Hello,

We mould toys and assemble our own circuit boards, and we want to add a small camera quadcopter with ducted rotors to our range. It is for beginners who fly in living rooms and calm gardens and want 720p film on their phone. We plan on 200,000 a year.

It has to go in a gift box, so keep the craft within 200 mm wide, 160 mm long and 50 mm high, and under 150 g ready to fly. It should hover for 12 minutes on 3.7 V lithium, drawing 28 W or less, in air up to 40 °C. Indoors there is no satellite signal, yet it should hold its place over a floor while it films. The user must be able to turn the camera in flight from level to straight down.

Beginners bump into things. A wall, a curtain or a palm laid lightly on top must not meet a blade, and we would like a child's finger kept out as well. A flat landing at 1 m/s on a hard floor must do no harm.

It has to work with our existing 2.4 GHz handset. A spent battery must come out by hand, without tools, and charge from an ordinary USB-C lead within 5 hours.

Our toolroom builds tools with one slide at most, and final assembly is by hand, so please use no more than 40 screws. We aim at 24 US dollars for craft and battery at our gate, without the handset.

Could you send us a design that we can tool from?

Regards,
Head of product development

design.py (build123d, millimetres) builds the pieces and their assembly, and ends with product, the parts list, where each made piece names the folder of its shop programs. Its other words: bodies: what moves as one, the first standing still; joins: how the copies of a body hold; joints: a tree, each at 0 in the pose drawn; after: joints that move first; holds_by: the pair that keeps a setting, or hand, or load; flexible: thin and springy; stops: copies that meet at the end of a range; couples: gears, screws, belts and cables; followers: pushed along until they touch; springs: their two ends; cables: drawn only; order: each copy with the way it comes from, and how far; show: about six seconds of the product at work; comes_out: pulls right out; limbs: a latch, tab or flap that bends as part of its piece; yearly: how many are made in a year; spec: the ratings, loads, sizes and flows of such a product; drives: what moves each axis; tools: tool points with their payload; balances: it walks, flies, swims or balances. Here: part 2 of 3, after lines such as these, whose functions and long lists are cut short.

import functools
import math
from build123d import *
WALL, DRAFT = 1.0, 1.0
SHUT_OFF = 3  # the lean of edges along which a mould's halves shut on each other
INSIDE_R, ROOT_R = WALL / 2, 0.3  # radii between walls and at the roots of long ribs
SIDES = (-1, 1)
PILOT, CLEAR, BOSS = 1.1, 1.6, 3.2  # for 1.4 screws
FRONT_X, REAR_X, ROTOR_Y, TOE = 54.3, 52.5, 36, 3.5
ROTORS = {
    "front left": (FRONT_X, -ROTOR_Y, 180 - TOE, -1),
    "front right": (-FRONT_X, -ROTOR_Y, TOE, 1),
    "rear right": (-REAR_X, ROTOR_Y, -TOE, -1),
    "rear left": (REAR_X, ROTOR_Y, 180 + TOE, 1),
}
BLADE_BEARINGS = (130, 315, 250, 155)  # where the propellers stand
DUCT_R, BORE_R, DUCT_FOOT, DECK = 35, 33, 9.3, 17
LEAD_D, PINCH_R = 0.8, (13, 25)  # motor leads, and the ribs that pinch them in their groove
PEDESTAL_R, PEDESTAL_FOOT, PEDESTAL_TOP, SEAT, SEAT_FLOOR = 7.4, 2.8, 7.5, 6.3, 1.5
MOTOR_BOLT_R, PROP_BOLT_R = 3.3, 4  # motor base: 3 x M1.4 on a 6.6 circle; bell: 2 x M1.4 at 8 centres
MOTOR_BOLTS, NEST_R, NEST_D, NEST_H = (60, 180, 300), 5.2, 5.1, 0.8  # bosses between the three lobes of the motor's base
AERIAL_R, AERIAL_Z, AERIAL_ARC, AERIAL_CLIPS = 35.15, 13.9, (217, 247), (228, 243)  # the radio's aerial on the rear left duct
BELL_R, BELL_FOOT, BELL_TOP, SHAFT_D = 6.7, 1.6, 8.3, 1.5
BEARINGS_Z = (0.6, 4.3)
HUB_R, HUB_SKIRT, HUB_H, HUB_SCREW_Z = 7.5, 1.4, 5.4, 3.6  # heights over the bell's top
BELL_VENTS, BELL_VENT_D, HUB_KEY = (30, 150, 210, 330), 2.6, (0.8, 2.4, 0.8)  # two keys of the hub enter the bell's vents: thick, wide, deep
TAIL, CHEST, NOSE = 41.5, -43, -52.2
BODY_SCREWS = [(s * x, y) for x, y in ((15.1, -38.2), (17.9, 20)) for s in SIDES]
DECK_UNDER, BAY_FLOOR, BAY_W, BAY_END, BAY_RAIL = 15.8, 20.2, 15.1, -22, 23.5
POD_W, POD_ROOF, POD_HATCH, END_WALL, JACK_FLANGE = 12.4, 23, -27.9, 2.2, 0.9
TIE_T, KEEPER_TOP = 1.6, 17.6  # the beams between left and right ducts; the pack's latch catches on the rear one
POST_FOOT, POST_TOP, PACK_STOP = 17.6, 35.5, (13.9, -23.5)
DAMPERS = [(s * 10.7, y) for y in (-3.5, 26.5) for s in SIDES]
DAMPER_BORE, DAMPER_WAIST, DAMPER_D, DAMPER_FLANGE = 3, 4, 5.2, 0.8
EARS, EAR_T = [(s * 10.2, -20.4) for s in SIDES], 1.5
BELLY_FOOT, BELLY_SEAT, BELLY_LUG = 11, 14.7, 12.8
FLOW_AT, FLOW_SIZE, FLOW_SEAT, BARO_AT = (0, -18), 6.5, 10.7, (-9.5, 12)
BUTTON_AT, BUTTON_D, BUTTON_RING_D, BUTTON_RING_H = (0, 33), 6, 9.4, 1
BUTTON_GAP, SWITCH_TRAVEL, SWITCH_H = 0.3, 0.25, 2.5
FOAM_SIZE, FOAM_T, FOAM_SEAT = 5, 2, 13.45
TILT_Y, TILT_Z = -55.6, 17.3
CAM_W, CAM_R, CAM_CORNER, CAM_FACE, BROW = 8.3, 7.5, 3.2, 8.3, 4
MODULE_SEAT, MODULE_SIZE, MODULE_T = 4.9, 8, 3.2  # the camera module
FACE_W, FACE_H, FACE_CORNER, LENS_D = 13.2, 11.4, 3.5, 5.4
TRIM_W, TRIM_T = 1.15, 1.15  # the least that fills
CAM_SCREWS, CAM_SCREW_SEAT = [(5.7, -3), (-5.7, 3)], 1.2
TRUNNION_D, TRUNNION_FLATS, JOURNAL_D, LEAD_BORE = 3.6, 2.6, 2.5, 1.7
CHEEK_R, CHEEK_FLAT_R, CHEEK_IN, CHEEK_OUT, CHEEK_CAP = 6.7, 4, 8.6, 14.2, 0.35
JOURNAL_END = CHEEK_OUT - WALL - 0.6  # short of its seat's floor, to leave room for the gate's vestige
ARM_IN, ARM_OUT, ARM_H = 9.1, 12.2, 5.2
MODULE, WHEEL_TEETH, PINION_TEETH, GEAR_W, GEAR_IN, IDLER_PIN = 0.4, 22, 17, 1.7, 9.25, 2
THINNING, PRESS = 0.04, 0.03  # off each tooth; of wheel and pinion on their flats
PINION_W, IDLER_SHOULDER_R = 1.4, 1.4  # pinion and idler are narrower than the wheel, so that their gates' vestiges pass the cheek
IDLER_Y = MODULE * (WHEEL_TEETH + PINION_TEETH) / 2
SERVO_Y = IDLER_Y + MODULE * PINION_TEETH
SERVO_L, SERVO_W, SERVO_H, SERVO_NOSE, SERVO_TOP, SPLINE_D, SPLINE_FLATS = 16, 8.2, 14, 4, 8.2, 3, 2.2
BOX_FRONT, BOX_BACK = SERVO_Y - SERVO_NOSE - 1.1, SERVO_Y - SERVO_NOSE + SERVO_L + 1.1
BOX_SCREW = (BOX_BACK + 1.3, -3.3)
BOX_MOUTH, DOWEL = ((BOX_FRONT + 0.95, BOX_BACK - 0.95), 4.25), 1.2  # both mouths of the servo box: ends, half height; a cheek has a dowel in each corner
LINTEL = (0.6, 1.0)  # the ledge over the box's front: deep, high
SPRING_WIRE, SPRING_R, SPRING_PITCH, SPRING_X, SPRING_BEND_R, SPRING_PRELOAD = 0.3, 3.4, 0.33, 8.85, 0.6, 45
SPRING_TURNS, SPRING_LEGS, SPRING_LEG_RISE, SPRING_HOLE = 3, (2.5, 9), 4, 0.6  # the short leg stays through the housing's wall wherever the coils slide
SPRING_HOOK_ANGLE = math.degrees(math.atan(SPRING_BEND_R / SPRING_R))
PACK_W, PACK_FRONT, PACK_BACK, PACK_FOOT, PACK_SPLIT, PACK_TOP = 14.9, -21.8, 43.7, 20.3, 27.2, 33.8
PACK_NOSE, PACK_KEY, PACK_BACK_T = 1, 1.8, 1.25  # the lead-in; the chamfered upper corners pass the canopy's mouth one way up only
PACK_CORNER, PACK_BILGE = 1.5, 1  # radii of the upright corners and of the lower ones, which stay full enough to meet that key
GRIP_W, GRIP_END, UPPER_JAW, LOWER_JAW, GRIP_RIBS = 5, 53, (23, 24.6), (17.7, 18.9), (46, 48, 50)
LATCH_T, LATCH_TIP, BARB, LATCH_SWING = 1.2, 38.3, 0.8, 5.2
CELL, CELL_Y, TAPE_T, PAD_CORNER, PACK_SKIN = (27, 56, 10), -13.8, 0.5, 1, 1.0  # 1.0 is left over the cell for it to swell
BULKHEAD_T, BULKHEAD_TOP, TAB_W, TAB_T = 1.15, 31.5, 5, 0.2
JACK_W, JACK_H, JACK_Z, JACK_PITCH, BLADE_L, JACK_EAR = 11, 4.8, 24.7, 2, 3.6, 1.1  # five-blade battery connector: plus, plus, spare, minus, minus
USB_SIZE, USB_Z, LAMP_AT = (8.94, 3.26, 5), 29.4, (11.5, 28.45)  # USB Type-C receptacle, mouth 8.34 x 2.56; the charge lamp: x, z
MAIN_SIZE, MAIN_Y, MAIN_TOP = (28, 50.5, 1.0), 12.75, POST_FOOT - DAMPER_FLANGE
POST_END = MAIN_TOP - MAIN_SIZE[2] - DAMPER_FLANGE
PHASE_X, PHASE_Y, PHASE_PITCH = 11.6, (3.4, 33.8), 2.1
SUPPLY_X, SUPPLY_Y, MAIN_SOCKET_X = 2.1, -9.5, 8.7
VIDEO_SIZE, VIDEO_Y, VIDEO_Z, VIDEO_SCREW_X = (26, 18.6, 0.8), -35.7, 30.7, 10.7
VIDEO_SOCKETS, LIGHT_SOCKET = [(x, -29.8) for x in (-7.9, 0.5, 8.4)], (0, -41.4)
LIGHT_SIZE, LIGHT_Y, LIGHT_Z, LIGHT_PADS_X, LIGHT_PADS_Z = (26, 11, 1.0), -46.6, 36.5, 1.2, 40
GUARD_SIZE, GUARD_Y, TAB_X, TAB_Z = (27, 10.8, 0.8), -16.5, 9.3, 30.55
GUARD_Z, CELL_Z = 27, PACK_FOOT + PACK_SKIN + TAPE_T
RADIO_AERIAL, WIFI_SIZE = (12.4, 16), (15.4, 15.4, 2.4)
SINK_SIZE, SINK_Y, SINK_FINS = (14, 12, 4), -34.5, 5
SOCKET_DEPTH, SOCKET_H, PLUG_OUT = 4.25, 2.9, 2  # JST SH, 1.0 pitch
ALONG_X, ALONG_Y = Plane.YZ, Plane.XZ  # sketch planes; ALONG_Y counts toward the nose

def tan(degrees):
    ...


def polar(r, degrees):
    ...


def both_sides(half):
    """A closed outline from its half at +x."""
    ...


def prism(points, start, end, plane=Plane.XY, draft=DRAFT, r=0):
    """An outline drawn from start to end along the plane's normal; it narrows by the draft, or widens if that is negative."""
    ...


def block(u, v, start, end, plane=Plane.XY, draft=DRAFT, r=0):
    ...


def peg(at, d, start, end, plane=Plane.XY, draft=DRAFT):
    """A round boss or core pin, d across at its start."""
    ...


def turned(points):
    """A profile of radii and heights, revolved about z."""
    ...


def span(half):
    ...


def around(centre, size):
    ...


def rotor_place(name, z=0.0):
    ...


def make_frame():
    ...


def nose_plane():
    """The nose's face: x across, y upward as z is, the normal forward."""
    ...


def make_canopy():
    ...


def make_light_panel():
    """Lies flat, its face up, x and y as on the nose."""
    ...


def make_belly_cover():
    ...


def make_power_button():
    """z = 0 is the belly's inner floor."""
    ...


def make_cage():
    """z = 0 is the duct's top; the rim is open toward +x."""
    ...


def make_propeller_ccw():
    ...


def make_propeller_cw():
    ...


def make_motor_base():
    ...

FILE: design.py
def make_motor_stator():
    """Nine laminated teeth with their windings."""
    with BuildPart() as p:
        with BuildSketch(Plane.XY.offset(2.6)):
            Circle(5.3)
            Circle(4.9, mode=Mode.SUBTRACT)
            with PolarLocations(5.1, 9, start_angle=20):
                Rectangle(1, 0.7, mode=Mode.SUBTRACT)
            Circle(3)
            with PolarLocations(3.9, 9):
                Rectangle(2.2, 0.9)
            Circle(2.5, mode=Mode.SUBTRACT)
        extrude(amount=3.4)
        coil = block(span(0.95), (2, 6.6), 3.1, 4.75, ALONG_X, draft=0, r=0.6)
        with PolarLocations(0, 9):
            add(coil)
    return p.part


def make_motor_bearing():
    """681X ball bearing, 1.5 x 4 x 2."""
    return turned([(0.77, 0), (1.1, 0), (1.1, 0.15), (1.65, 0.15), (1.65, 0), (2, 0), (2, 2), (1.65, 2), (1.65, 1.85), (1.1, 1.85), (1.1, 2), (0.77, 2)])


def make_motor_bell():
    """Bell with its shaft, retaining clip and twelve magnets."""
    r, lid, bearing_top = SHAFT_D / 2, BELL_TOP - 1.4, BEARINGS_Z[1] + 2
    with BuildPart() as p:
        add(turned([(0, 0.1), (r, 0.1), (r, 0.25), (1.3, 0.25), (1.3, 0.55), (r, 0.55), (r, bearing_top + 0.05), (1.1, bearing_top + 0.05), (1.1, lid), (BELL_R - 0.45, lid), (BELL_R - 0.45, BELL_FOOT),
                    (BELL_R, BELL_FOOT), (BELL_R, BELL_TOP), (r, BELL_TOP), (r, BELL_TOP + 4.2), (r - 0.2, BELL_TOP + 4.5), (0, BELL_TOP + 4.5)]))
        with BuildSketch(Plane.XY.offset(2.3)):
            with PolarLocations(5.9, 12):
                Rectangle(0.85, 2.3)
        extrude(amount=4)
        add([peg((0, s * PROP_BOLT_R), 1.4, lid, BELL_TOP, draft=0) for s in SIDES], mode=Mode.SUBTRACT)
        add([peg(polar(PROP_BOLT_R, a), BELL_VENT_D, lid, BELL_TOP, draft=0) for a in BELL_VENTS], mode=Mode.SUBTRACT)
    return p.part


# ---------------------------------------------------------------- camera pod; the origin is on the tilt axis


def driven_trunnion():
    """On the right, whole on the front half: flats for the wheel, then a journal.."""
    step = GEAR_IN + GEAR_W
    with BuildPart() as p:
        add(peg((0, 0), TRUNNION_D, -CAM_W + WALL, -step, ALONG_X, draft=0))
        add([block(span(3), (s * TRUNNION_FLATS / 2, s * 3), -CAM_W - 0.05, -step, ALONG_X, draft=0) for s in SIDES], mode=Mode.SUBTRACT)
        add(turned([(0, step), (JOURNAL_D / 2, step), (JOURNAL_D / 2, JOURNAL_END - 0.3), (JOURNAL_D / 2 - 0.3, JOURNAL_END), (0, JOURNAL_END)]).rotate(Axis.Y, -90))
    return p.part


def hollow_trunnion():
    """On the left, split on the seam, so that the camera's lead is laid in.."""
    return turned([(0, CAM_W - 0.7), (TRUNNION_D / 2, CAM_W - 0.7), (TRUNNION_D / 2, 9.9), (TRUNNION_D / 2 - 0.2, 10.1), (0, 10.1)]).rotate(Axis.Y, 90)


def seam_holes():
    """On the left, half in each half: for the camera's lead and for the spring's leg.."""
    return [peg((0, 0), LEAD_BORE, 6.5, 11, ALONG_X, draft=0), peg((0, math.hypot(SPRING_R, SPRING_BEND_R)), SPRING_HOLE, 6.5, CAM_W + 0.5, ALONG_X, draft=0)]


def barrel(inset=0.0):
    with BuildPart() as p:
        with BuildSketch() as profile:
            w, r = CAM_W - inset, CAM_R - inset
            Polygon((-w, 0), (w, 0), (w - 0.25, r), (0.25 - w, r), align=None)
            fillet(profile.vertices().group_by(Axis.Y)[-1], CAM_CORNER - inset)
        revolve(axis=Axis.X)
    return p.part


def snout(inset=0.0):
    with BuildPart() as p:
        for ahead, w, h, r in ((0, 2 * CAM_W - 0.1, 2 * CAM_R, CAM_CORNER), (BROW, 16.1, 14.7, 3.2), (CAM_FACE - TRIM_T - inset * 0.3, FACE_W + 1.8, FACE_H + 2, FACE_CORNER + 0.3)):
            with BuildSketch(ALONG_Y.offset(ahead)):
                RectangleRounded(w - 2 * inset, h - 2 * inset, r - inset)
        loft(ruled=True)
    return p.part


def make_camera_front():
    face = CAM_FACE - TRIM_T
    with BuildPart() as p:
        add(snout())
        add(snout(WALL + 0.1) & block(span(9), span(9), 0, face - 0.9, ALONG_Y, draft=0), mode=Mode.SUBTRACT)
        add(block(span(FACE_W / 2 - TRIM_W - 0.05), span(FACE_H / 2 - TRIM_W - 0.05), face, CAM_FACE - 0.25, ALONG_Y, r=FACE_CORNER - TRIM_W))
        # Seat and guides of the camera module, screw bosses
        for z, ahead in ((MODULE_SIZE / 2 + 0.07, 2.4), (3, MODULE_SEAT)):
            add([block(span(0.6), (s * z, s * CAM_R), ahead, face - 0.5, ALONG_Y, draft=-0.5) & snout(WALL / 2) for s in SIDES])
        add([peg(at, 3.1, 0, face - 0.5, ALONG_Y, draft=-0.5) & snout(WALL / 2) for at in CAM_SCREWS])
        add([driven_trunnion(), hollow_trunnion() & block(span(20), span(9), 0, 5, ALONG_Y, draft=0)])
        add([peg(at, PILOT + 0.04, 0, 4.5, ALONG_Y, draft=0.5) for at in CAM_SCREWS], mode=Mode.SUBTRACT)
        add(seam_holes(), mode=Mode.SUBTRACT)
        add(peg((0, 0), LENS_D - 0.4, face - 1, CAM_FACE, ALONG_Y, draft=0), mode=Mode.SUBTRACT)
        add(peg((0, 0), LENS_D + 0.6, CAM_FACE, CAM_FACE - 0.6, ALONG_Y, draft=45), mode=Mode.SUBTRACT)
    return p.part


def make_camera_back():
    with BuildPart() as p:
        add(barrel())
        add(barrel(WALL), mode=Mode.SUBTRACT)
        add(hollow_trunnion())
        # Counterbored screw bosses
        add([peg(at, 4.6, 0, -CAM_R, ALONG_Y, draft=-0.5) & barrel(0.1) for at in CAM_SCREWS])
        add(block(span(20), span(9), 0, 9, ALONG_Y, draft=0), mode=Mode.SUBTRACT)
        add([peg(at, 2.85, -CAM_SCREW_SEAT, -CAM_R, ALONG_Y, draft=-0.5) for at in CAM_SCREWS], mode=Mode.SUBTRACT)
        add([peg(at, CLEAR, 0, -CAM_SCREW_SEAT, ALONG_Y, draft=0) for at in CAM_SCREWS], mode=Mode.SUBTRACT)
        add(seam_holes(), mode=Mode.SUBTRACT)
        add(peg((0, 0), TRUNNION_D + 0.1, WALL + 0.15 - CAM_W, -CAM_W - 0.5, ALONG_X, draft=0), mode=Mode.SUBTRACT)
        # Two posts back up the camera module, which is glued on its seat
        add([peg((x * 0.35, -z * 0.9), 1.3, MODULE_SEAT - MODULE_T - 0.15, 0.8 - CAM_R, ALONG_Y, draft=-0.5) for x, z in CAM_SCREWS])
    return p.part


def make_lens_trim():
    """Lies flat, its face up."""
    with BuildPart() as p:
        with BuildSketch():
            RectangleRounded(FACE_W, FACE_H, FACE_CORNER)
            RectangleRounded(FACE_W - 2 * TRIM_W, FACE_H - 2 * TRIM_W, FACE_CORNER - TRIM_W, mode=Mode.SUBTRACT)
        extrude(amount=TRIM_T)
        fillet(p.edges().group_by(Axis.Z)[-1], 0.25)
    return p.part


def cheek_dome(inset=0.0):
    """About the z axis, which points outward."""
    r, top = CHEEK_R - inset, CHEEK_OUT - CHEEK_CAP - 0.7 * inset
    with BuildPart() as p:
        with BuildSketch(Plane.XZ) as profile:
            Polygon((0, CHEEK_IN - inset), (r, CHEEK_IN - inset), (r - 0.15, top - 1.8 + 0.1 * inset), (CHEEK_FLAT_R + 0.2 - 0.4 * inset, top), (0, top), align=None)
            fillet(profile.vertices().sort_by(Axis.Y)[2], 2.6 - inset)
        revolve(axis=Axis.Z)
        if not inset:
            add(peg((0, 0), 2 * CHEEK_FLAT_R - 0.1, top - 0.1, CHEEK_OUT, draft=25))
    return p.part


def arm(inset=0.0):
    """The arm's plate, in the frame of cheek_dome: x points aft, y up or down."""
    h, back = ARM_H - inset, BOX_BACK + 3
    points = [(0, 0.7 - h), (IDLER_Y - 1, -h), (back, -h), (back, h), (IDLER_Y - 1, h), (0, h - 0.7)]
    bevel = ARM_OUT - 0.7 - 0.6 * inset
    with BuildPart() as p:
        add(prism(points, ARM_IN - inset, bevel, draft=0))
        add(prism(points, bevel, ARM_OUT - inset, draft=45))
        split(bisect_by=Plane.YZ.offset(BOX_BACK + inset), keep=Keep.BOTTOM)
    return p.part


def cheek(driven):
    """An arm with its cheek. z points outward, x aft and y up; the right one is mirrored."""
    ear_x, ear_y, ear = EARS[1][0], EARS[1][1] - TILT_Y, POST_FOOT - TILT_Z
    inner, thrust = ARM_OUT - WALL, GEAR_IN + PINION_W + 0.1
    with BuildPart() as p:
        add([arm(), cheek_dome()])
        add([arm(WALL), cheek_dome(WALL)], mode=Mode.SUBTRACT)
        # Tail with the screw for the servo box and the slotted ear for the frame
        add(prism([(BOX_BACK - 1.5, -ARM_H), (BOX_SCREW[0] + 1.7, -ARM_H), (ear_y - 2.2, ear - 2.2), (ear_y - 2.2, ear), (BOX_BACK - 1.5, ear)], inner, ARM_OUT, draft=0))
        add(peg(BOX_SCREW, BOSS + 0.3, ARM_IN, ARM_OUT, draft=0))
        add(block((ear_y - 4.6, ear_y + 2.2), (ear - EAR_T, ear), ARM_OUT, ear_x - 1.6, draft=0.5))
        add(peg(BOX_SCREW, CLEAR, ARM_IN - 1, ARM_OUT + 1, draft=0), mode=Mode.SUBTRACT)
        add(block(around(ear_y, CLEAR), (ear - 2, ear + 1), ear_x - 3, ear_x + CLEAR / 2, draft=0), mode=Mode.SUBTRACT)
        # Four dowels with a lead-in fit the corners of the servo box's mouth, and hold the servo in
        (front, back), half = BOX_MOUTH
        for along in ((front + 0.02, front + DOWEL), (back - DOWEL, back - 0.02)):
            for s in SIDES:
                corner = along, (s * (half - DOWEL), s * (half - 0.02))
                add(block(*corner, inner + 0.2, SERVO_TOP + 0.35, draft=0, r=0.5))
                add(block(*corner, SERVO_TOP + 0.35, SERVO_TOP + 0.05, draft=35, r=0.5))
        if driven:
            add(peg((0, 0), JOURNAL_D + 2.2, GEAR_IN + GEAR_W + 0.15, CHEEK_OUT - 0.5, draft=-DRAFT))
            add(peg((0, 0), JOURNAL_D + 0.2, GEAR_IN, CHEEK_OUT - WALL, draft=0), mode=Mode.SUBTRACT)
            add(turned([(0, GEAR_IN), (IDLER_PIN / 2 - 0.2, GEAR_IN), (IDLER_PIN / 2, GEAR_IN + 0.2), (IDLER_PIN / 2, thrust), (IDLER_SHOULDER_R, thrust), (IDLER_SHOULDER_R, inner + 0.2), (0, inner + 0.2)]).moved(Pos(IDLER_Y, 0)))
        else:
            add(peg((0, 0), TRUNNION_D + 2.1, CAM_W + 0.15, CHEEK_OUT - 0.5, draft=-0.5))
            add(peg((0, 0), TRUNNION_D + 0.2, CAM_W, CHEEK_OUT - WALL, draft=0.5), mode=Mode.SUBTRACT)
            add(block((0, 4), span(0.65), CAM_W, CHEEK_OUT - 2, draft=0.5), mode=Mode.SUBTRACT)
    return p.part


def make_left_cheek():
    return cheek(False)


def make_right_cheek():
    with BuildPart() as p:
        add(mirror(cheek(True), Plane.YZ, mode=Mode.PRIVATE))
    return p.part


def make_servo_box():
    """A sleeve round the servo; its front is the wall behind the camera. otherwise."""
    servo_foot = SERVO_H - SERVO_TOP
    with BuildPart() as p:
        add(block((BOX_FRONT - 0.05, BOX_BACK + 0.05), span(ARM_H), -ARM_IN, ARM_IN, ALONG_X, draft=0.5, r=0.6))
        add(peg(BOX_SCREW, BOSS + 0.2, -ARM_IN, ARM_IN, ALONG_X, draft=0.5))
        add(block((BOX_FRONT - LINTEL[0], BOX_FRONT + 0.7), (ARM_H - LINTEL[1] - 0.2, ARM_H), -ARM_IN, ARM_IN, ALONG_X, draft=0.5))
        mouth = BOX_MOUTH[0], span(BOX_MOUTH[1])
        add([block(*mouth, s * ARM_IN, floor, ALONG_X, draft=0.5) for s, floor in zip(SIDES, (servo_foot, servo_foot + WALL))], mode=Mode.SUBTRACT)
        # Ribs without draft locate the servo, and so its pinion
        nose, tail = SERVO_Y - SERVO_NOSE, SERVO_Y - SERVO_NOSE + SERVO_L
        ribs = [((nose - 0.5, nose), span(0.5)), ((tail, tail + 0.5), span(0.5))]
        ribs += [(around(y, 1), (s * SERVO_W / 2, s * (SERVO_W / 2 + 0.5))) for y in (SERVO_Y, tail - 3) for s in SIDES]
        add([block(*rib, 0.6 - SERVO_TOP, 3.6 - SERVO_TOP, ALONG_X, draft=0) for rib in ribs])
        add(block((BOX_BACK - 7, BOX_BACK - 1.3), span(2), servo_foot - 1, servo_foot + 2, ALONG_X, draft=0), mode=Mode.SUBTRACT)
        add(block((BOX_BACK - 3, BOX_BACK + 0.5), (-0.6, 1.4), servo_foot + WALL, ARM_IN + 1, ALONG_X, draft=-DRAFT), mode=Mode.SUBTRACT)
        add([peg(BOX_SCREW, PILOT + 0.04, s * ARM_IN, s * (ARM_IN - 5), ALONG_X, draft=0.5) for s in SIDES], mode=Mode.SUBTRACT)
    return p.part


def gear(teeth, width):
    """Involute teeth of 20 degrees."""
    pitch = MODULE * teeth / 2
    base, tip, root = pitch * math.cos(math.radians(20)), pitch + MODULE, pitch - 1.25 * MODULE
    involute = lambda r: math.tan(math.acos(base / r)) - math.acos(base / r)
    half = lambda r: math.degrees((math.pi * MODULE / 2 - THINNING) / (2 * pitch) + involute(pitch) - involute(r))
    radii, step = (base, pitch + 0.15 * MODULE, tip), 360 / teeth
    with BuildPart() as p:
        with BuildSketch():
            with BuildLine():
                for a in (k * step for k in range(teeth)):
                    up, down = (ThreePointArc(*(polar(r, a + s * half(r)) for r in radii)) for s in SIDES)
                    Line(up @ 1, down @ 1)
                    Polyline(down @ 0, polar(root, a + half(base)), polar(root, a + step - half(base)), polar(base, a + step - half(base)))
            make_face()
        extrude(amount=width)
    return p.part


def two_flats(d, across, start, end):
    return peg((0, 0), d, start, end, draft=0) & block(span(d), span(across / 2), start, end, draft=0)


def pressed_bore(d, across, start):
    """Tight on a shaft with two flats, with a lead-in at start."""
    with BuildPart() as p:
        add(two_flats(d - PRESS, across - PRESS, start, GEAR_W))
        add(peg((0, 0), d + 0.4, start, start + 0.4, draft=45) & block(span(d), span(across / 2 + 0.2), start, start + 0.4, draft=45))
    return p.part


def make_tilt_wheel():
    with BuildPart() as p:
        add(gear(WHEEL_TEETH, GEAR_W))
        add(peg((0, 0), TRUNNION_D + 1.8, 0, CAM_W + 0.1 - GEAR_IN, draft=0))
        add(pressed_bore(TRUNNION_D, TRUNNION_FLATS, CAM_W + 0.1 - GEAR_IN), mode=Mode.SUBTRACT)
    return p.part


def make_tilt_idler():
    with BuildPart() as p:
        add(gear(PINION_TEETH, PINION_W))
        add(peg((0, 0), IDLER_PIN + 0.2, -1, 3, draft=0), mode=Mode.SUBTRACT)
    return p.part


def make_tilt_pinion():
    with BuildPart() as p:
        add(gear(PINION_TEETH, PINION_W))
        add(pressed_bore(SPLINE_D, SPLINE_FLATS, 0), mode=Mode.SUBTRACT)
    return p.part


def spring_wire():
    """The centre line: a short leg along x in the camera's seam, left-handed coils, a long leg aft under the left arm's top wall."""
    turns = SPRING_TURNS - (SPRING_HOOK_ANGLE + SPRING_LEG_RISE) / 360
    coil_plane = Plane((SPRING_X, 0, 0), x_dir=(0, *polar(1, 90 - SPRING_HOOK_ANGLE)), z_dir=(1, 0, 0))
    coils = Edge.make_helix(SPRING_PITCH, turns * SPRING_PITCH, SPRING_R, lefthand=True).moved(Location(coil_plane))
    along = (coils % 0).normalized()
    inward = (Vector(-1, 0, 0) + along * along.X).normalized()
    hook = Edge.make_tangent_arc(coils @ 0, -along, coils @ 0 + (inward - along) * SPRING_BEND_R)
    return Wire([Edge.make_line(hook @ 1 + inward * SPRING_LEGS[0], hook @ 1), hook, coils, Edge.make_line(coils @ 1, coils @ 1 + (coils % 1) * SPRING_LEGS[1])])


def make_tilt_spring():
    wire = spring_wire()
    with BuildPart() as p:
        with BuildSketch(Plane(wire @ 0, z_dir=wire % 0)):
            Circle(SPRING_WIRE / 2)
        sweep(path=wire)
    return p.part


def make_servo_case():
    """2 g servo."""
    with BuildPart() as p:
        add(block((SERVO_NOSE - SERVO_L, SERVO_NOSE), span(SERVO_W / 2), -SERVO_H, 0, draft=0, r=0.6))
        add(peg((0, 0), 5.6, 0, 0.7, draft=0))
        add(peg((0, 0), SPLINE_D + 0.06, -3, 1, draft=0), mode=Mode.SUBTRACT)
    return p.part


def make_servo_output():
    seat = GEAR_IN - SERVO_TOP
    with BuildPart() as p:
        add(peg((0, 0), SPLINE_D, -2.95, seat, draft=0))
        add(two_flats(SPLINE_D, SPLINE_FLATS, seat, seat + GEAR_W))
    return p.part


def camera_module(size, body, lens_d, lens_l):
    """z = 0 is the shoulder; the lens points to +z."""
    with BuildPart() as p:
        add(block(span(size / 2), span(size / 2), -body, 0, draft=0, r=0.4))
        add(turned([(0, 0), (lens_d / 2, 0), (lens_d / 2, lens_l), (lens_d / 2 - 0.4, lens_l), (lens_d / 2 - 0.5, lens_l - 0.15), (1.2, lens_l + 0.05), (0, lens_l + 0.15)]))
    return p.part


def make_front_camera():
    return camera_module(MODULE_SIZE, MODULE_T, LENS_D - 0.5, 2.6)


def make_downward_camera():
    return camera_module(FLOW_SIZE, 3.4, 4.4, 0.7)


# ---------------------------------------------------------------- battery pack


def pack_block(end, key, wall=0.0, back_wall=0.0, r=0):
    """From the seam to a floor or roof at end, with the lead-in at its front; key is the chamfer of its long edges there. A hollow reaches past the seam."""
    way, w, front = math.copysign(1, end - PACK_SPLIT), PACK_W - wall, PACK_FRONT + wall
    nose, side, flare = PACK_NOSE - 0.55 * wall, key - 0.55 * wall, wall * tan(DRAFT)
    with BuildPart() as p:
        add(block(span(w + flare), (front - flare, PACK_BACK - back_wall + flare), PACK_SPLIT - way * wall, end, r=r))
        add(prism([(front - 1, end - way * (nose + 1)), (front + nose + 1, end + way), (front - 1, end + way)], -20, 20, ALONG_X, draft=0), mode=Mode.SUBTRACT)
        if key:
            add([prism([(s * (w + 1), end - way * (side + 1)), (s * (w - side - 1), end + way), (s * (w + 1), end + way)], -50, 30, ALONG_Y, draft=0) for s in SIDES], mode=Mode.SUBTRACT)
    return p.part


def pack_room(end, key=0):
    """The hollow of a half of the case, with rounded corners."""
    way = math.copysign(1, end - PACK_SPLIT)
    with BuildPart() as p:
        add(pack_block(end - way * INSIDE_R, key, WALL + INSIDE_R, PACK_BACK_T + INSIDE_R))
        offset(amount=INSIDE_R, kind=Kind.ARC)
    return p.part


def pack_step(play):
    """The lid's lip, which locates it in the tray for welding."""
    step, inner = WALL / 2 - play, 0.05
    with BuildPart() as p:
        add(block(span(PACK_W - step), (PACK_FRONT + step, PACK_BACK - step), PACK_SPLIT, PACK_SPLIT - 0.45 - play, r=1))
        add(block(span(PACK_W - WALL - inner), (PACK_FRONT + WALL + inner, PACK_BACK - PACK_BACK_T - inner), PACK_SPLIT, PACK_SPLIT - 1, draft=0, r=0.5), mode=Mode.SUBTRACT)
    return p.part


def grip():
    """Upper jaw, back and lower jaw, ribbed for thumb and finger; the lower jaw ends in the barb."""
    (low, _), (_, high), catch = LOWER_JAW, UPPER_JAW, TAIL - TIE_T - 0.15
    ribs = lambda z, way: [point for y in GRIP_RIBS for point in ((y - 0.55, z), (y - 0.3, z + way * 0.45), (y + 0.3, z + way * 0.45), (y + 0.55, z))]
    top = [(PACK_BACK - 0.5, PACK_SPLIT), (PACK_BACK + 0.05, PACK_SPLIT), (PACK_BACK + 1, high), *ribs(high, 1), (GRIP_END - 1.2, high), (GRIP_END - 0.8, high + 0.7), (GRIP_END, high + 0.7)]
    under = [(GRIP_END - 0.1, low - 0.7), (GRIP_END - 0.9, low - 0.7), (GRIP_END - 1.3, low), *reversed(ribs(low, -1)), (catch, low), (catch, KEEPER_TOP - BARB), (catch - 0.35, KEEPER_TOP - BARB), (LATCH_TIP, low + 0.3)]
    side = [*top, *under, (LATCH_TIP, PACK_FOOT + 0.5), (PACK_BACK - 0.5, PACK_FOOT + 0.5)]
    return prism(side, -10, 10, ALONG_X, draft=0) & block(span(GRIP_W + 0.05), (30, 60), PACK_SPLIT, 15, draft=0.5)


def grip_window(reach):
    """The room between the jaws, which a side core forms from +x."""
    low, high, back, floor = LOWER_JAW[1], UPPER_JAW[0], GRIP_END - LATCH_T, PACK_FOOT + 0.05
    side = [(LATCH_TIP - 0.5, low), (back - 0.6, low), (back - 0.1, low + 0.5), (back - 0.1, high - 0.5), (back - 0.6, high), (PACK_BACK + 0.4, high), (PACK_BACK - 0.1, high - 0.5), (PACK_BACK - 0.15, floor), (LATCH_TIP - 0.5, floor)]
    return prism(side, -GRIP_W - 0.1, reach, ALONG_X, draft=-0.5)


def make_pack_tray():
    floor, board, wall = PACK_FOOT + PACK_SKIN, GUARD_Y - GUARD_SIZE[2] / 2, PACK_FRONT + WALL
    inside = PACK_W - WALL + 0.1
    with BuildPart() as p:
        add(pack_block(PACK_FOOT, 0, r=PACK_CORNER))
        add(prism(both_sides([(PACK_W + (z - PACK_SPLIT) * tan(DRAFT), z) for z in (PACK_FOOT, PACK_TOP)]), -50, 30, ALONG_Y, draft=0, r=PACK_BILGE), mode=Mode.INTERSECT)
        # The floor is thicker over the grip
        add([pack_room(floor + 0.3), pack_room(floor) & block(span(PACK_W), (PACK_FRONT, LATCH_TIP - 1.5), PACK_SPLIT, PACK_FOOT)], mode=Mode.SUBTRACT)
        # Slots for the protection board, a bulkhead between it and the cell, and two ribs that back it
        posts = [block((s * 12.8, s * inside), (board - 1.5, CELL_Y - 0.4), floor - 0.3, PACK_SPLIT, draft=0.5) for s in SIDES]
        add([block(span(inside), (CELL_Y - BULKHEAD_T, CELL_Y), floor - 0.3, PACK_SPLIT, draft=0.5), *posts])
        fillet(p.edges(Select.NEW).filter_by_position(Axis.Z, PACK_FOOT, PACK_SPLIT - 1), ROOT_R)
        add(block(span(GUARD_SIZE[0] / 2 + 0.15), around(board, GUARD_SIZE[2] + 0.2), GUARD_Z - GUARD_SIZE[1] / 2, PACK_SPLIT + 1, draft=-0.5), mode=Mode.SUBTRACT)
        add(block(span(12.9), (CELL_Y - BULKHEAD_T, CELL_Y), floor - 0.3, BULKHEAD_TOP, draft=0.5))
        add([block(around(s * 6, 1.05), (GUARD_Y + 0.05, CELL_Y - 0.5), floor - 0.3, USB_Z + 0.5, draft=0.5) for s in SIDES])
        add(grip())
        add(grip_window(PACK_W + 1), mode=Mode.SUBTRACT)
        # The socket's ears lie between the front wall and two hooked ribs, which take the push and pull of the blades
        ear, behind = JACK_W / 2 + JACK_EAR + 0.15, wall + JACK_FLANGE + 0.15
        hook = [(JACK_W / 2 + 0.15, behind), (ear, behind), (ear, wall - 0.2), (ear + 1, wall - 0.2), (ear + 1, behind + 1), (JACK_W / 2 + 0.15, behind + 1)]
        add([prism([(s * x, y) for x, y in hook], floor - 0.1, PACK_SPLIT - 0.5, draft=0.5) for s in SIDES])
        add(block(span(JACK_W / 2 + 0.1), (PACK_FRONT - 1, wall + 0.5), JACK_Z - JACK_H / 2 - 0.1, PACK_SPLIT + 1, draft=-SHUT_OFF), mode=Mode.SUBTRACT)
        add(pack_step(0.03), mode=Mode.SUBTRACT)
    return p.part

def lid_notches():
    """For the charging socket and its lamp."""
    wall = PACK_FRONT - 1, PACK_FRONT + WALL + 0.5
    return [block(span(USB_SIZE[0] / 2 + 0.05), wall, USB_Z + USB_SIZE[1] / 2 + 0.1, PACK_SPLIT - 1, draft=-SHUT_OFF), block(around(LAMP_AT[0], 1.1), wall, LAMP_AT[1] + 0.6, PACK_SPLIT - 1, draft=-SHUT_OFF)]


def make_pack_lid():
    with BuildPart() as p:
        add(pack_block(PACK_TOP, PACK_KEY, r=PACK_CORNER))
        add(pack_step(0))
        add(pack_room(PACK_TOP - PACK_SKIN, PACK_KEY), mode=Mode.SUBTRACT)
        add(block(span(JACK_W / 2 + 0.2), (PACK_FRONT - 1, PACK_FRONT + 2), PACK_SPLIT, PACK_SPLIT - 1), mode=Mode.SUBTRACT)
        add(lid_notches(), mode=Mode.SUBTRACT)
    return p.part


def make_cell():
    """Lithium pouch; its two tabs fold over the bulkhead and down on to the board. The origin is under the middle of its front end."""
    w, length, t = CELL
    board, over, low = GUARD_Y - CELL_Y, BULKHEAD_TOP + 0.05 - CELL_Z, TAB_Z - 1.2 - CELL_Z
    tab = [(0.5, over), (0.5, over + TAB_T), (board, over + TAB_T), (board, low), (board + TAB_T, low), (board + TAB_T, over)]
    with BuildPart() as p:
        add(block(span(w / 2), (0, t), 0, -length, ALONG_Y, draft=0, r=1.5))
        add([prism(tab, *around(s * TAB_X, TAB_W), ALONG_X, draft=0) for s in SIDES])
    return p.part


def pad(w, length, t):
    with BuildPart() as p:
        with BuildSketch():
            RectangleRounded(w, length, PAD_CORNER)
        extrude(amount=t)
    return p.part


def make_cell_tape():
    return pad(20, 44, TAPE_T)


def make_barometer_foam():
    """Open cells; the barometer's lid squeezes it from 2 to 1.4."""
    return pad(FOAM_SIZE, FOAM_SIZE, FOAM_T)


def jack_blades(start, end, play=0.0, draft=0):
    return [block(around(k * JACK_PITCH, 0.6 + play), around(0, 3 + play), start, end, draft=draft) for k in range(-2, 3)]


def make_battery_plug():
    """z = 0 is its mating face; its grooves slide over the bay's end wall, which takes both push and pull."""
    with BuildPart() as p:
        add(block(span(JACK_W / 2), span(JACK_H / 2), -END_WALL - 0.1 - JACK_FLANGE, 0, draft=0))
        add([block((s * (JACK_W / 2 - 1), s * JACK_W), span(JACK_H), -END_WALL - 0.1, -JACK_FLANGE, draft=0) for s in SIDES], mode=Mode.SUBTRACT)
        add(jack_blades(0, BLADE_L - 0.5) + jack_blades(BLADE_L - 0.5, BLADE_L, draft=22))
    return p.part


def make_battery_socket():
    """Stands on the protection board; its mouths have a lead-in."""
    depth = GUARD_Y - GUARD_SIZE[2] - PACK_FRONT
    with BuildPart() as p:
        add(block(span(JACK_W / 2), span(JACK_H / 2), 0, depth, draft=0))
        add(block(span(JACK_W / 2 + JACK_EAR), (-JACK_H / 2, JACK_H / 2 + 0.55), depth - WALL - 0.1 - JACK_FLANGE, depth - WALL - 0.1, draft=0))
        add(jack_blades(depth - BLADE_L, depth, 0.2), mode=Mode.SUBTRACT)
        add(jack_blades(depth - 0.4, depth, 0.2, draft=-40), mode=Mode.SUBTRACT)
    return p.part


def make_charging_socket():
    """Upright USB Type-C receptacle; it stands on the protection board."""
    w, h, length = USB_SIZE
    with BuildPart() as p:
        with BuildSketch():
            SlotOverall(w, h)
        extrude(amount=length)
        with BuildSketch(Plane.XY.offset(0.5)):
            SlotOverall(8.34, 2.56)
        extrude(amount=length, mode=Mode.SUBTRACT)
        add(block(span(3.35), span(0.35), 0.5, length - 0.5, draft=0))
    return p.part


# ---------------------------------------------------------------- boards and their fittings


def board(size, holes=(), d=CLEAR):
    with BuildPart() as p:
        with BuildSketch():
            RectangleRounded(*size[:2], 1)
            if holes:
                with Locations(*holes):
                    Circle(d / 2, mode=Mode.SUBTRACT)
        extrude(amount=size[2])
    return p.part


def on_main(x, y):
    """A place of the product, on the main board, which hangs face down."""
    return -x, y - MAIN_Y


def on_video(x, y):
    return x, y - VIDEO_Y


def make_main_board():
    return board(MAIN_SIZE, [on_main(*at) for at in DAMPERS], DAMPER_WAIST)


def make_video_board():
    return board(VIDEO_SIZE, [(s * VIDEO_SCREW_X, 0) for s in SIDES])


def make_light_board():
    return board(LIGHT_SIZE)


def make_protection_board():
    return board(GUARD_SIZE)


def make_damper():
    """z = 0 is the board's upper face."""
    t, flange = MAIN_SIZE[2], DAMPER_FLANGE
    bore, waist, r = DAMPER_BORE / 2, DAMPER_WAIST / 2, DAMPER_D / 2
    return turned([(bore, -t - flange), (r - 0.3, -t - flange), (r, -t - 0.4), (r, -t), (waist, -t), (waist, 0), (r, 0), (r, 0.4), (r - 0.3, flange), (bore, flange)])


def socket(pins, upright):
    """JST SH header. Upright, its mouth is at +z; lying, at -y, with y = 0 under its middle."""
    plane, low, mid = (Plane.XY, 0, 0) if upright else (ALONG_Y, -SOCKET_DEPTH / 2, SOCKET_H / 2)
    with BuildPart() as p:
        add(block(span(pins / 2 + 1), around(mid, SOCKET_H), low, low + SOCKET_DEPTH, plane, draft=0))
        add(block(span(pins / 2 + 0.4), around(mid, 1.9), low + 1.25, low + SOCKET_DEPTH, plane, draft=0), mode=Mode.SUBTRACT)
        add(block(span(0.3), (mid, mid + 1.2), low + 1.25, low + SOCKET_DEPTH, plane, draft=0), mode=Mode.SUBTRACT)
    return p.part


def plug(pins):
    """JST SH housing with its key; z = 0 is the header's mouth."""
    with BuildPart() as p:
        add(block(span(pins / 2 + 0.41), span(0.96), 1.25 - SOCKET_DEPTH, 0, draft=0))
        add(block(span(0.3), (0, 1.2), 1.25 - SOCKET_DEPTH, 0, draft=0))
        add(block(span(pins / 2 + 1), span(1.3), 0, PLUG_OUT, draft=0))
    return p.part


def make_wifi_module():
    w, length, t = WIFI_SIZE
    with BuildPart() as p:
        add(block(span(w / 2), span(length / 2), 0, 0.8, draft=0))
        add(block(span(w / 2 - 0.7), span(length / 2 - 0.7), 0.8, t, draft=0, r=0.5))
    return p.part


def make_heat_sink():
    """z = 0 is its taped face; the fins run fore and aft."""
    w, length, h = SINK_SIZE
    with BuildPart() as p:
        add(block(span(w / 2), span(length / 2), 0, 0.8, draft=0))
        with BuildSketch():
            with GridLocations((w - 0.7) / (SINK_FINS - 1), 0, SINK_FINS, 1):
                Rectangle(0.7, length)
        extrude(amount=h)
    return p.part


def make_switch_body():
    with BuildPart() as p:
        add(block(span(2.1), span(1.6), 0, 1.7, draft=0))
        add(peg((0, 0), 2.06, 0.7, 1.7, draft=0), mode=Mode.SUBTRACT)
    return p.part


def make_switch_plunger():
    return peg((0, 0), 2, 0.7 + SWITCH_TRAVEL, SWITCH_H, draft=0)


def screw(d, length, head_d, head_h, point):
    """Cross-recessed pan head; the origin is under the head."""
    with BuildPart() as p:
        add(turned([(0, -length), (d / 2 - (0.4 * d if point else 0.15), -length), (d / 2, (0.8 * d if point else 0.15) - length), (d / 2, 0), (head_d / 2, 0), (head_d / 2, 0.58 * head_h), (0.35 * head_d, head_h), (0, head_h)]))
        add([block(span(a * head_d), span(b * head_d), head_h, 0.35 * head_h, draft=0) for a, b in ((0.28, 0.06), (0.06, 0.28))], mode=Mode.SUBTRACT)
    return p.part


def tapping(d, length):
    return screw(d, length, 1.9 * d, 0.83 * d, True)


def make_board_screw():
    """Washer head, wider than the board's hole."""
    with BuildPart() as p:
        add(tapping(1.4, BOARD_SCREW_L))
        add(peg((0, 0), DAMPER_WAIST + 0.5, 0, 0.35, draft=0))
    return p.part


def machine_screw(length, head_d):
    return screw(1.4, length, head_d, 0.8, False)


# ---------------------------------------------------------------- places

POD = Pos(0, TILT_Y, TILT_Z)
FLIP, HALF_TOOTH = Rot(0, 180, 0), Rot(0, 0, 180 / PINION_TEETH)
FORWARD, AFT = Rot(90, 0, 0), Rot(-90, 0, 0)  # z toward the nose, or the tail
LEFT = Location(Plane.YZ)  # z toward +x, x aft, y up
RIGHT = Location(Plane((0, 0, 0), x_dir=(0, -1, 0), z_dir=(-1, 0, 0)))  # z toward -x, x forward, y up
MAIN = Pos(0, MAIN_Y, MAIN_TOP) * FLIP
MAIN_FACE, VIDEO_FACE = MAIN_TOP - MAIN_SIZE[2], VIDEO_Z + VIDEO_SIZE[2]
MAIN_EDGE = MAIN_Y - MAIN_SIZE[1] / 2
MAIN_SOCKET_Y = MAIN_EDGE + 0.6 + SOCKET_DEPTH / 2
MOUTH_Y, MOUTH_Z = MAIN_SOCKET_Y - SOCKET_DEPTH / 2, MAIN_FACE - SOCKET_H / 2
MOTOR_SCREW_L, PROP_SCREW_L, BOARD_SCREW_L = 3, 5, 5
SEATS = [rotor_place(name, SEAT) for name in ROTORS]
SPUN = [Location((x, y, SEAT), (0, 0, a)) for (x, y, _, _), a in zip(ROTORS.values(), BLADE_BEARINGS)]
HANDS = [hand for *_, hand in ROTORS.values()]

if __name__ == "__main__":
    cage, base, stator, bearing, bell = make_cage(), make_motor_base(), make_motor_stator(), make_motor_bearing(), make_motor_bell()
    cw, ccw, damper = make_propeller_cw(), make_propeller_ccw(), make_damper()
    motor_screw, prop_screw = machine_screw(MOTOR_SCREW_L, 2.8), machine_screw(PROP_SCREW_L, 2.4)
    short_screw, camera_screw, box_screw, board_screw = tapping(1.4, 4), tapping(1.4, 5), tapping(1.4, 7), make_board_screw()
    body_screw, nose_screw = tapping(1.7, 7), tapping(1.7, 16)
    upright_socket, four_plug, five_plug = socket(4, True), plug(4), plug(5)
    assembly = Compound(children=[
        Location() * make_frame(),  # Frame-1
        Location() * make_canopy(),  # Canopy-1
        Location(nose_plane()) * make_light_panel(),  # Light panel-1
        Location() * make_belly_cover(),  # Belly cover-1
        *[rotor_place(name, DECK) * cage for name in ROTORS],  # Cage
        *[seat * base for seat in SEATS],  # Motor base
        *[seat * stator for seat in SEATS],  # Motor stator
        *[seat * Pos(0, 0, z) * bearing for seat in SEATS for z in BEARINGS_Z],  # Motor bearing
        *[place * bell for place in SPUN],  # Motor bell
        *[seat * Pos(*polar(MOTOR_BOLT_R, a), -SEAT_FLOOR) * FLIP * motor_screw for seat in SEATS for a in MOTOR_BOLTS],  # Motor screw
        *[place * Pos(0, 0, BELL_TOP) * cw for place, hand in zip(SPUN, HANDS) if hand < 0],  # Propeller CW
        *[place * Pos(0, 0, BELL_TOP) * ccw for place, hand in zip(SPUN, HANDS) if hand > 0],  # Propeller CCW
        *[place * Pos(0, s * PROP_BOLT_R, BELL_TOP + HUB_SCREW_Z) * prop_screw for place in SPUN for s in SIDES],  # Propeller screw
        POD * make_camera_front(),  # Camera front-1
        POD * make_camera_back(),  # Camera back-1
        POD * FORWARD * Pos(0, 0, CAM_FACE - TRIM_T) * make_lens_trim(),  # Lens trim-1
        POD * FORWARD * Pos(0, 0, MODULE_SEAT) * make_front_camera(),  # Front camera-1
        *[POD * Pos(x, CAM_SCREW_SEAT, z) * AFT * camera_screw for x, z in CAM_SCREWS],  # Camera screw
        POD * LEFT * make_left_cheek(),  # Left cheek-1
        POD * RIGHT * make_right_cheek(),  # Right cheek-1
        POD * make_servo_box(),  # Servo box-1
        *[POD * Pos(s * ARM_OUT, *BOX_SCREW) * side * box_screw for s, side in zip(SIDES, (RIGHT, LEFT))],  # Box screw
        POD * Pos(-SERVO_TOP, SERVO_Y, 0) * RIGHT * make_servo_case(),  # Servo case-1
        POD * Pos(-SERVO_TOP, SERVO_Y, 0) * RIGHT * HALF_TOOTH * make_servo_output(),  # Servo output-1
        POD * Pos(-GEAR_IN, SERVO_Y, 0) * RIGHT * HALF_TOOTH * make_tilt_pinion(),  # Tilt pinion-1
        POD * Pos(-GEAR_IN, IDLER_Y, 0) * RIGHT * HALF_TOOTH * make_tilt_idler(),  # Tilt idler-1
        POD * Pos(-GEAR_IN, 0, 0) * RIGHT * make_tilt_wheel(),  # Tilt wheel-1
        POD * make_tilt_spring(),  # Tilt spring-1
        *[Pos(*at, POST_FOOT - EAR_T) * FLIP * short_screw for at in EARS],  # Short screw
        MAIN * make_main_board(),  # Main board-1
        *[Pos(*at, MAIN_TOP) * damper for at in DAMPERS],  # Damper
        *[Pos(*at, POST_END) * FLIP * board_screw for at in DAMPERS],  # Board screw
        Pos(MAIN_SOCKET_X, MAIN_SOCKET_Y, MAIN_FACE) * FLIP * socket(3, False),  # Servo socket-1
        Pos(-MAIN_SOCKET_X, MAIN_SOCKET_Y, MAIN_FACE) * FLIP * socket(5, False),  # Link socket-1
        Pos(MAIN_SOCKET_X, MOUTH_Y, MOUTH_Z) * FLIP * FORWARD * plug(3),  # Servo plug-1
        Pos(-MAIN_SOCKET_X, MOUTH_Y, MOUTH_Z) * FLIP * FORWARD * five_plug,  # Link plug-1
        Pos(*BUTTON_AT, MAIN_FACE) * FLIP * make_switch_body(),  # Switch body-1
        Pos(*BUTTON_AT, MAIN_FACE) * FLIP * make_switch_plunger(),  # Switch plunger-1
        Pos(*BUTTON_AT, BELLY_FOOT + WALL) * make_power_button(),  # Power button-1
        Pos(*BARO_AT, FOAM_SEAT) * make_barometer_foam(),  # Barometer foam-1
        Pos(*FLOW_AT, FLOW_SEAT) * FLIP * make_downward_camera(),  # Downward camera-1
        Pos(0, VIDEO_Y, VIDEO_Z) * make_video_board(),  # Video board-1
        Pos(0, VIDEO_Y, VIDEO_Z) * FLIP * make_wifi_module(),  # Wi-Fi module-1
        Pos(0, SINK_Y, VIDEO_Z - WIFI_SIZE[2]) * FLIP * make_heat_sink(),  # Heat sink-1
        *[Pos(s * VIDEO_SCREW_X, VIDEO_Y, VIDEO_FACE) * short_screw for s in SIDES],  # Short screw
        Pos(*VIDEO_SOCKETS[0], VIDEO_FACE) * socket(5, True),  # Upright link socket-1
        Pos(*VIDEO_SOCKETS[0], VIDEO_FACE + SOCKET_DEPTH) * five_plug,  # Link plug-2
        *[Pos(*at, VIDEO_FACE) * upright_socket for at in VIDEO_SOCKETS[1:]],  # Video socket
        *[Pos(*at, VIDEO_FACE + SOCKET_DEPTH) * four_plug for at in VIDEO_SOCKETS[1:]],  # Signal plug
        Pos(*LIGHT_SOCKET, VIDEO_FACE) * socket(2, True),  # Light socket-1
        Pos(*LIGHT_SOCKET, VIDEO_FACE + SOCKET_DEPTH) * plug(2),  # Light plug-1
        Pos(0, LIGHT_Y, LIGHT_Z) * FORWARD * make_light_board(),  # Light board-1
        Pos(0, BAY_END, JACK_Z) * AFT * make_battery_plug(),  # Battery plug-1
        Location() * make_pack_tray(),  # Pack tray-1
        Location() * make_pack_lid(),  # Pack lid-1
        Pos(0, CELL_Y + CELL[1] / 2, CELL_Z - TAPE_T) * make_cell_tape(),  # Cell tape-1
        Pos(0, CELL_Y, CELL_Z) * make_cell(),  # Cell-1
        Pos(0, GUARD_Y, GUARD_Z) * FORWARD * make_protection_board(),  # Protection board-1
        Pos(0, GUARD_Y - GUARD_SIZE[2], JACK_Z) * FORWARD * make_battery_socket(),  # Battery socket-1
        Pos(0, GUARD_Y - GUARD_SIZE[2], USB_Z) * FORWARD * make_charging_socket(),  # Charging socket-1
        *[Pos(*at, BELLY_SEAT) * FLIP * nose_screw for at in BODY_SCREWS[:2]],  # Nose screw
        *[Pos(*at, BELLY_SEAT) * FLIP * body_screw for at in BODY_SCREWS[2:]],  # Body screw
    ])

WHITE, BLACK = "#ececec plastic", "#141414 plastic"
MOTOR, SERVO, SWITCH = "brushless outrunner motor 1104, three-hole base, 9000 rpm/V, 3.7 V 5 A", "2 g micro servo 16 x 8.2 x 14, shaft 3 with flats, 3.7 V, 0.02 N m, 180 degrees", "tactile switch 4.2 x 3.2, 4 N, 50 mA"


def made(name, material, finish):
    return {name: {"folder": name.lower().replace(" ", "_"), "material": material, "finish": finish}}


def bought(name, what, material, finish, grams, **more):
    return {name: {"bought": what, "material": material, "finish": finish, "grams": grams, **more}}


def m14(male, at, start, end):
    return {"male": male, "d": 1.4, "pitch": 0.3, "from": [*at, start], "to": [*at, end]}


def copies(piece, *numbers):
    return [f"{piece}-{n}" for n in numbers]


def motor(n):
    return [f"Motor base-{n}", f"Motor stator-{n}", *copies("Motor bearing", 2 * n - 1, 2 * n), f"Motor bell-{n}"]


def put(names, way=None, travel=30):
    return {"put": [names] if isinstance(names, str) else names, **({"from": way, "travel": travel} if way else {})}


def run(corners, radius, body="frame"):
    """Points and directions along straight runs that meet in bends of that radius."""
    corners = [Vector(c) for c in corners]
    ways = [(b - a).normalized() for a, b in zip(corners, corners[1:])]
    spots = [(corners[0], ways[0])]
    for corner, before, after in zip(corners[1:], ways, ways[1:]):
        reach = radius * tan(before.get_angle(after) / 2)
        spots += [(corner - before * reach, before), (corner + after * reach, after)]
    spots.append((corners[-1], ways[-1]))
    kept = [spot for spot, later in zip(spots, spots[1:]) if (later[0] - spot[0]).length > 0.3] + spots[-1:]
    return [[body, [round(v, 2) for v in at], [round(v, 3) for v in way]] for at, way in kept]


def cable(d, colour, corners):
    return {"d": d, "finish": f"{colour} rubber", "through": run(corners, 3.1 * d)}


def phase_lead(name, k):
    """One of a motor's three leads, k from -1 to 1 aft: under the strut, into the belly and onto its pad."""
    x, y, _, _ = ROTORS[name]
    s, z = math.copysign(1, x), MAIN_FACE - 0.42
    under_strut = [(4.9, SEAT + 2.1), (4.9, 4.35), (14, 4.45), (21, 5.45), (28, 7.6), (DUCT_R + 0.2, 11.2)]
    corners = [(rotor_place(name) * Pos(r, -s * k * LEAD_D, height)).position for r, height in under_strut]
    pad_y = PHASE_Y[y > 0] + k * PHASE_PITCH
    if y > 0:
        corners += [(s * (PHASE_X + 1.2), pad_y, z), (s * (PHASE_X - 0.6), pad_y, z)]
    else:
        lane = s * (14.57 + 0.82 * k)
        corners += [(lane, corners[-1].Y + 0.2, 14), (lane, -25, z), (lane, pad_y, z), (s * (PHASE_X - 0.6), pad_y, z)]
    return cable(LEAD_D, ("red", "black", "yellow")[k], corners)


PLUG_TOP, MAIN_PLUG_Y, RISER_Y = VIDEO_FACE + SOCKET_DEPTH + PLUG_OUT, MOUTH_Y - PLUG_OUT, -25.2
SERVO_LEAD_Y, SUPPLY_Z, FLOW_LEAD_Z = TILT_Y + BOX_BACK - 4.2, MAIN_FACE - 0.78, FLOW_SEAT + 2.7


def to_video(x, socket_at):
    """Up through the hatch at x, and over into a plug of the video board."""
    return [(x, RISER_Y, PLUG_TOP + 2), (*socket_at, PLUG_TOP + 2), (*socket_at, PLUG_TOP)]


def servo_lead(k, colour):
    """One of three: out of the servo's foot, through the notch of its box and under the bay to its plug."""
    z, x = TILT_Z + 0.4 + 0.6 * k, MAIN_SOCKET_X + k
    return cable(0.5, colour, [(SERVO_H - SERVO_TOP, SERVO_LEAD_Y, z), (7.9, SERVO_LEAD_Y, z), (7.9, -26, z), (7.3 + 0.85 * k, -21, MOUTH_Z), (x, -16, MOUTH_Z), (x, MAIN_PLUG_Y, MOUTH_Z)])


def link_lead(k, colour):
    """One of five, from the main board past the pod's ear and up to the video board."""
    x, lane, (socket_x, socket_y) = k - MAIN_SOCKET_X, 0.55 * k - 6.95, VIDEO_SOCKETS[0]
    return cable(0.5, colour, [(x, MAIN_PLUG_Y, MOUTH_Z), (x, -15.6, MOUTH_Z), (lane, -18.5, MOUTH_Z), (lane, -21.5, MOUTH_Z), (lane, RISER_Y, 18.5), *to_video(socket_x + k, (socket_x + k, socket_y))])


def radio_aerial():
    """Down from its pad, out through the belly's wall and along the rear left duct, clear of board and cell."""
    start, end = AERIAL_ARC
    on_duct = [Vector(REAR_X, ROTOR_Y, AERIAL_Z) + Vector(*polar(AERIAL_R + 0.02, a)) for a in range(start + 4, end + 1, 2)]
    return cable(0.6, "white", [(*RADIO_AERIAL, MAIN_FACE), (*RADIO_AERIAL, AERIAL_Z), (21.5, RADIO_AERIAL[1] - 0.8, AERIAL_Z), *on_duct])


UP, DOWN, PORT, STARBOARD, AHEAD, ASTERN = [0, 0, 1], [0, 0, -1], [1, 0, 0], [-1, 0, 0], [0, -1, 0], [0, 1, 0]
PROPELLERS = ["Propeller CW-1", "Propeller CCW-1", "Propeller CW-2", "Propeller CCW-2"]
VIDEO_HEADERS = ["Upright link socket-1", *copies("Video socket", 1, 2), "Light socket-1"]
VIDEO_PLUGS = ["Link plug-2", *copies("Signal plug", 1, 2), "Light plug-1"]
SPRING_TIPS = [[round(v, 2) for v in spring_wire() @ end + POD.position] for end in (0, 1)]
SPIN = lambda turns: {f"{name} rotor": 360 * turns for name in ROTORS}

product = {
    "name": "Ducted camera quadcopter",
    "yearly": 200000,
    "pieces": {
        **made("Frame", "ABS", WHITE),
        **made("Canopy", "ABS", WHITE),
        **made("Light panel", "PC", "#22d3ee plastic"),
        **made("Belly cover", "ABS", BLACK),
        **made("Power button", "ABS", BLACK),
        **made("Cage", "PA6", BLACK),
        **made("Propeller CW", "PA6", "#222222 plastic"),
        **made("Propeller CCW", "PA6", "#222222 plastic"),
        **made("Camera front", "ABS", BLACK),
        **made("Camera back", "ABS", BLACK),
        **made("Lens trim", "ABS", "chrome"),
        **made("Left cheek", "PA6", BLACK),
        **made("Right cheek", "PA6", BLACK),
        **made("Servo box", "PA6", BLACK),
        **made("Tilt wheel", "PA6", BLACK),
        **made("Tilt idler", "acetal (POM)", BLACK),
        **made("Tilt pinion", "PA6", BLACK),
        "Tilt spring": {"folder": "tilt_spring", "material": "stainless spring steel 301", "finish": "steel", "flexible": True},
        **made("Pack tray", "ABS", WHITE),
        **made("Pack lid", "ABS", WHITE),
        **made("Cell tape", "foam", "grey foam"),
        **made("Barometer foam", "foam", "black foam"),
        **made("Main board", "FR4", "green"),
        **made("Video board", "FR4", "green"),
        **made("Light board", "FR4", "white"),
        **made("Protection board", "FR4", "green"),
        **bought("Motor base", MOTOR, "aluminium", "black anodised aluminium", 0.4, threads=[m14(False, polar(MOTOR_BOLT_R, a), 0, 1.5) for a in MOTOR_BOLTS]),
        **bought("Motor stator", MOTOR, "copper", "copper", 2.0),
        **bought("Motor bearing", MOTOR, "steel", "steel", 0.12),
        **bought("Motor bell", MOTOR, "steel", "chrome", 2.9, threads=[m14(False, (0, s * PROP_BOLT_R), BELL_TOP, BELL_TOP - 1.4) for s in SIDES]),
        **bought("Motor screw", "pan head screw M1.4x3, head 2.8, with locking patch", "steel", "blackened steel", 0.05, threads=[m14(True, (0, 0), 0, -MOTOR_SCREW_L)]),
        **bought("Propeller screw", "pan head screw M1.4x5 with locking patch", "steel", "blackened steel", 0.08, threads=[m14(True, (0, 0), 0, -PROP_SCREW_L)]),
        "Short screw": {"bought": "TAPPING 1.4x4"},
        "Camera screw": {"bought": "TAPPING 1.4x5"},
        **bought("Board screw", "washer head tapping screw 1.4x5", "steel", "zinc steel", 0.12, threads=[m14(True, (0, 0), 0, -BOARD_SCREW_L) | {"pitch": -0.45}]),
        "Box screw": {"bought": "TAPPING 1.4x7"},
        "Body screw": {"bought": "TAPPING 1.7x7"},
        "Nose screw": {"bought": "TAPPING 1.7x16"},
        **bought("Servo case", SERVO, "plastic", "#27407a plastic", 2.0),
        **bought("Servo output", SERVO, "acetal", "white plastic", 0.1),
        **bought("Front camera", "USB camera module 720p, 8 x 8, 3.3 V 0.3 W", "glass", "#6b5520 plastic", 0.5),
        **bought("Downward camera", "optical-flow camera module with its own processor and serial output, 6.5 x 6.5, 3.3 V 0.1 W", "glass", "#20242c plastic", 0.3),
        **bought("Damper", "silicone damper grommet, bore 3, for a hole of 4 in a board of 1", "silicone", "#d9772b rubber", 0.04),
        **bought("Servo socket", "JST SM03B-SRSS-TB connector", "plastic", "#e8e0c8 plastic", 0.07),
        **bought("Link socket", "JST SM05B-SRSS-TB connector", "plastic", "#e8e0c8 plastic", 0.09),
        **bought("Upright link socket", "JST BM05B-SRSS-TB connector", "plastic", "#e8e0c8 plastic", 0.09),
        **bought("Video socket", "JST BM04B-SRSS-TB connector", "plastic", "#e8e0c8 plastic", 0.08),
        **bought("Light socket", "JST BM02B-SRSS-TB connector", "plastic", "#e8e0c8 plastic", 0.06),
        **bought("Servo plug", "JST SHR-03V-S-B plug", "plastic", "white plastic", 0.04),
        **bought("Signal plug", "JST SHR-04V-S-B plug", "plastic", "white plastic", 0.05),
        **bought("Link plug", "JST SHR-05V-S-B plug", "plastic", "white plastic", 0.06),
        **bought("Light plug", "JST SHR-02V-S-B plug", "plastic", "white plastic", 0.03),
        **bought("Wi-Fi module", "Wi-Fi video module with BK7258, USB 2.0 high speed, H.264 720p, 3.3 V 0.8 W", "steel", "steel", 1.2),
        **bought("Heat sink", "finned heat sink 14 x 12 x 4 with thermal tape", "aluminium", "black anodised aluminium", 0.7),
        **bought("Switch body", SWITCH, "steel", "steel", 0.06),
        **bought("Switch plunger", SWITCH, "plastic", "black plastic", 0.01),
        **bought("Battery plug", "battery blade plug, 5 blades at 2.0, 10 A each", "plastic", "black plastic", 0.5),
        **bought("Battery socket", "battery blade socket, 5 ways at 2.0, 10 A each", "plastic", "black plastic", 0.5),
        **bought("Charging socket", "USB Type-C connector, upright, 6 pins, 5.0 high", "steel", "steel", 0.4),
        **bought("Cell", "lithium polymer cell 102756, 3.7 V 1800 mAh 15 C", "aluminium", "aluminium", 33),
    },
    "bodies": {
        "frame": ["Frame-1"],
        **{f"{name} rotor": [f"Motor bell-{n}", PROPELLERS[n - 1], *copies("Propeller screw", 2 * n - 1, 2 * n)] for n, name in enumerate(ROTORS, 1)},
        "camera": ["Camera front-1", "Camera back-1", "Lens trim-1", "Front camera-1", "Tilt wheel-1", *copies("Camera screw", 1, 2)],
        "idler": ["Tilt idler-1"],
        "pinion": ["Servo output-1", "Tilt pinion-1"],
        "button": ["Power button-1"],
        "switch": ["Switch plunger-1"],
        "pack": ["Pack tray-1", "Pack lid-1", "Cell tape-1", "Cell-1", "Protection board-1", "Battery socket-1", "Charging socket-1"],
    },
    "joins": [
        *[[cage, "Frame-1", "snap"] for cage in copies("Cage", 1, 2, 3, 4)],
        ["Light panel-1", "Canopy-1", "glue"],
        ["Lens trim-1", "Camera front-1", "glue"],
        ["Front camera-1", "Camera front-1", "glue"],
        ["Downward camera-1", "Belly cover-1", "glue"],
        ["Barometer foam-1", "Belly cover-1", "glue"],
        *[[part, "Main board-1", "solder"] for part in ("Servo socket-1", "Link socket-1", "Switch body-1")],
        *[[part, "Video board-1", "solder"] for part in (*VIDEO_HEADERS, "Wi-Fi module-1")],
        ["Heat sink-1", "Wi-Fi module-1", "glue"],
        ["Tilt pinion-1", "Servo output-1", "press"],
        ["Tilt wheel-1", "Camera front-1", "press"],
        # The plugs hold by the friction of their contacts and come out by hand
        ["Servo plug-1", "Servo socket-1", "press"],
        ["Link plug-1", "Link socket-1", "press"],
        *[[male, header, "press"] for male, header in zip(VIDEO_PLUGS, VIDEO_HEADERS)],
        # An ultrasonic weld; the lip is as it sits afterwards, without the bead that melts
        ["Pack lid-1", "Pack tray-1", "weld"],
        ["Cell tape-1", "Pack tray-1", "glue"],
        ["Cell-1", "Cell tape-1", "glue"],
        ["Cell-1", "Protection board-1", "solder"],
        *[[part, "Protection board-1", "solder"] for part in ("Battery socket-1", "Charging socket-1")],
    ],
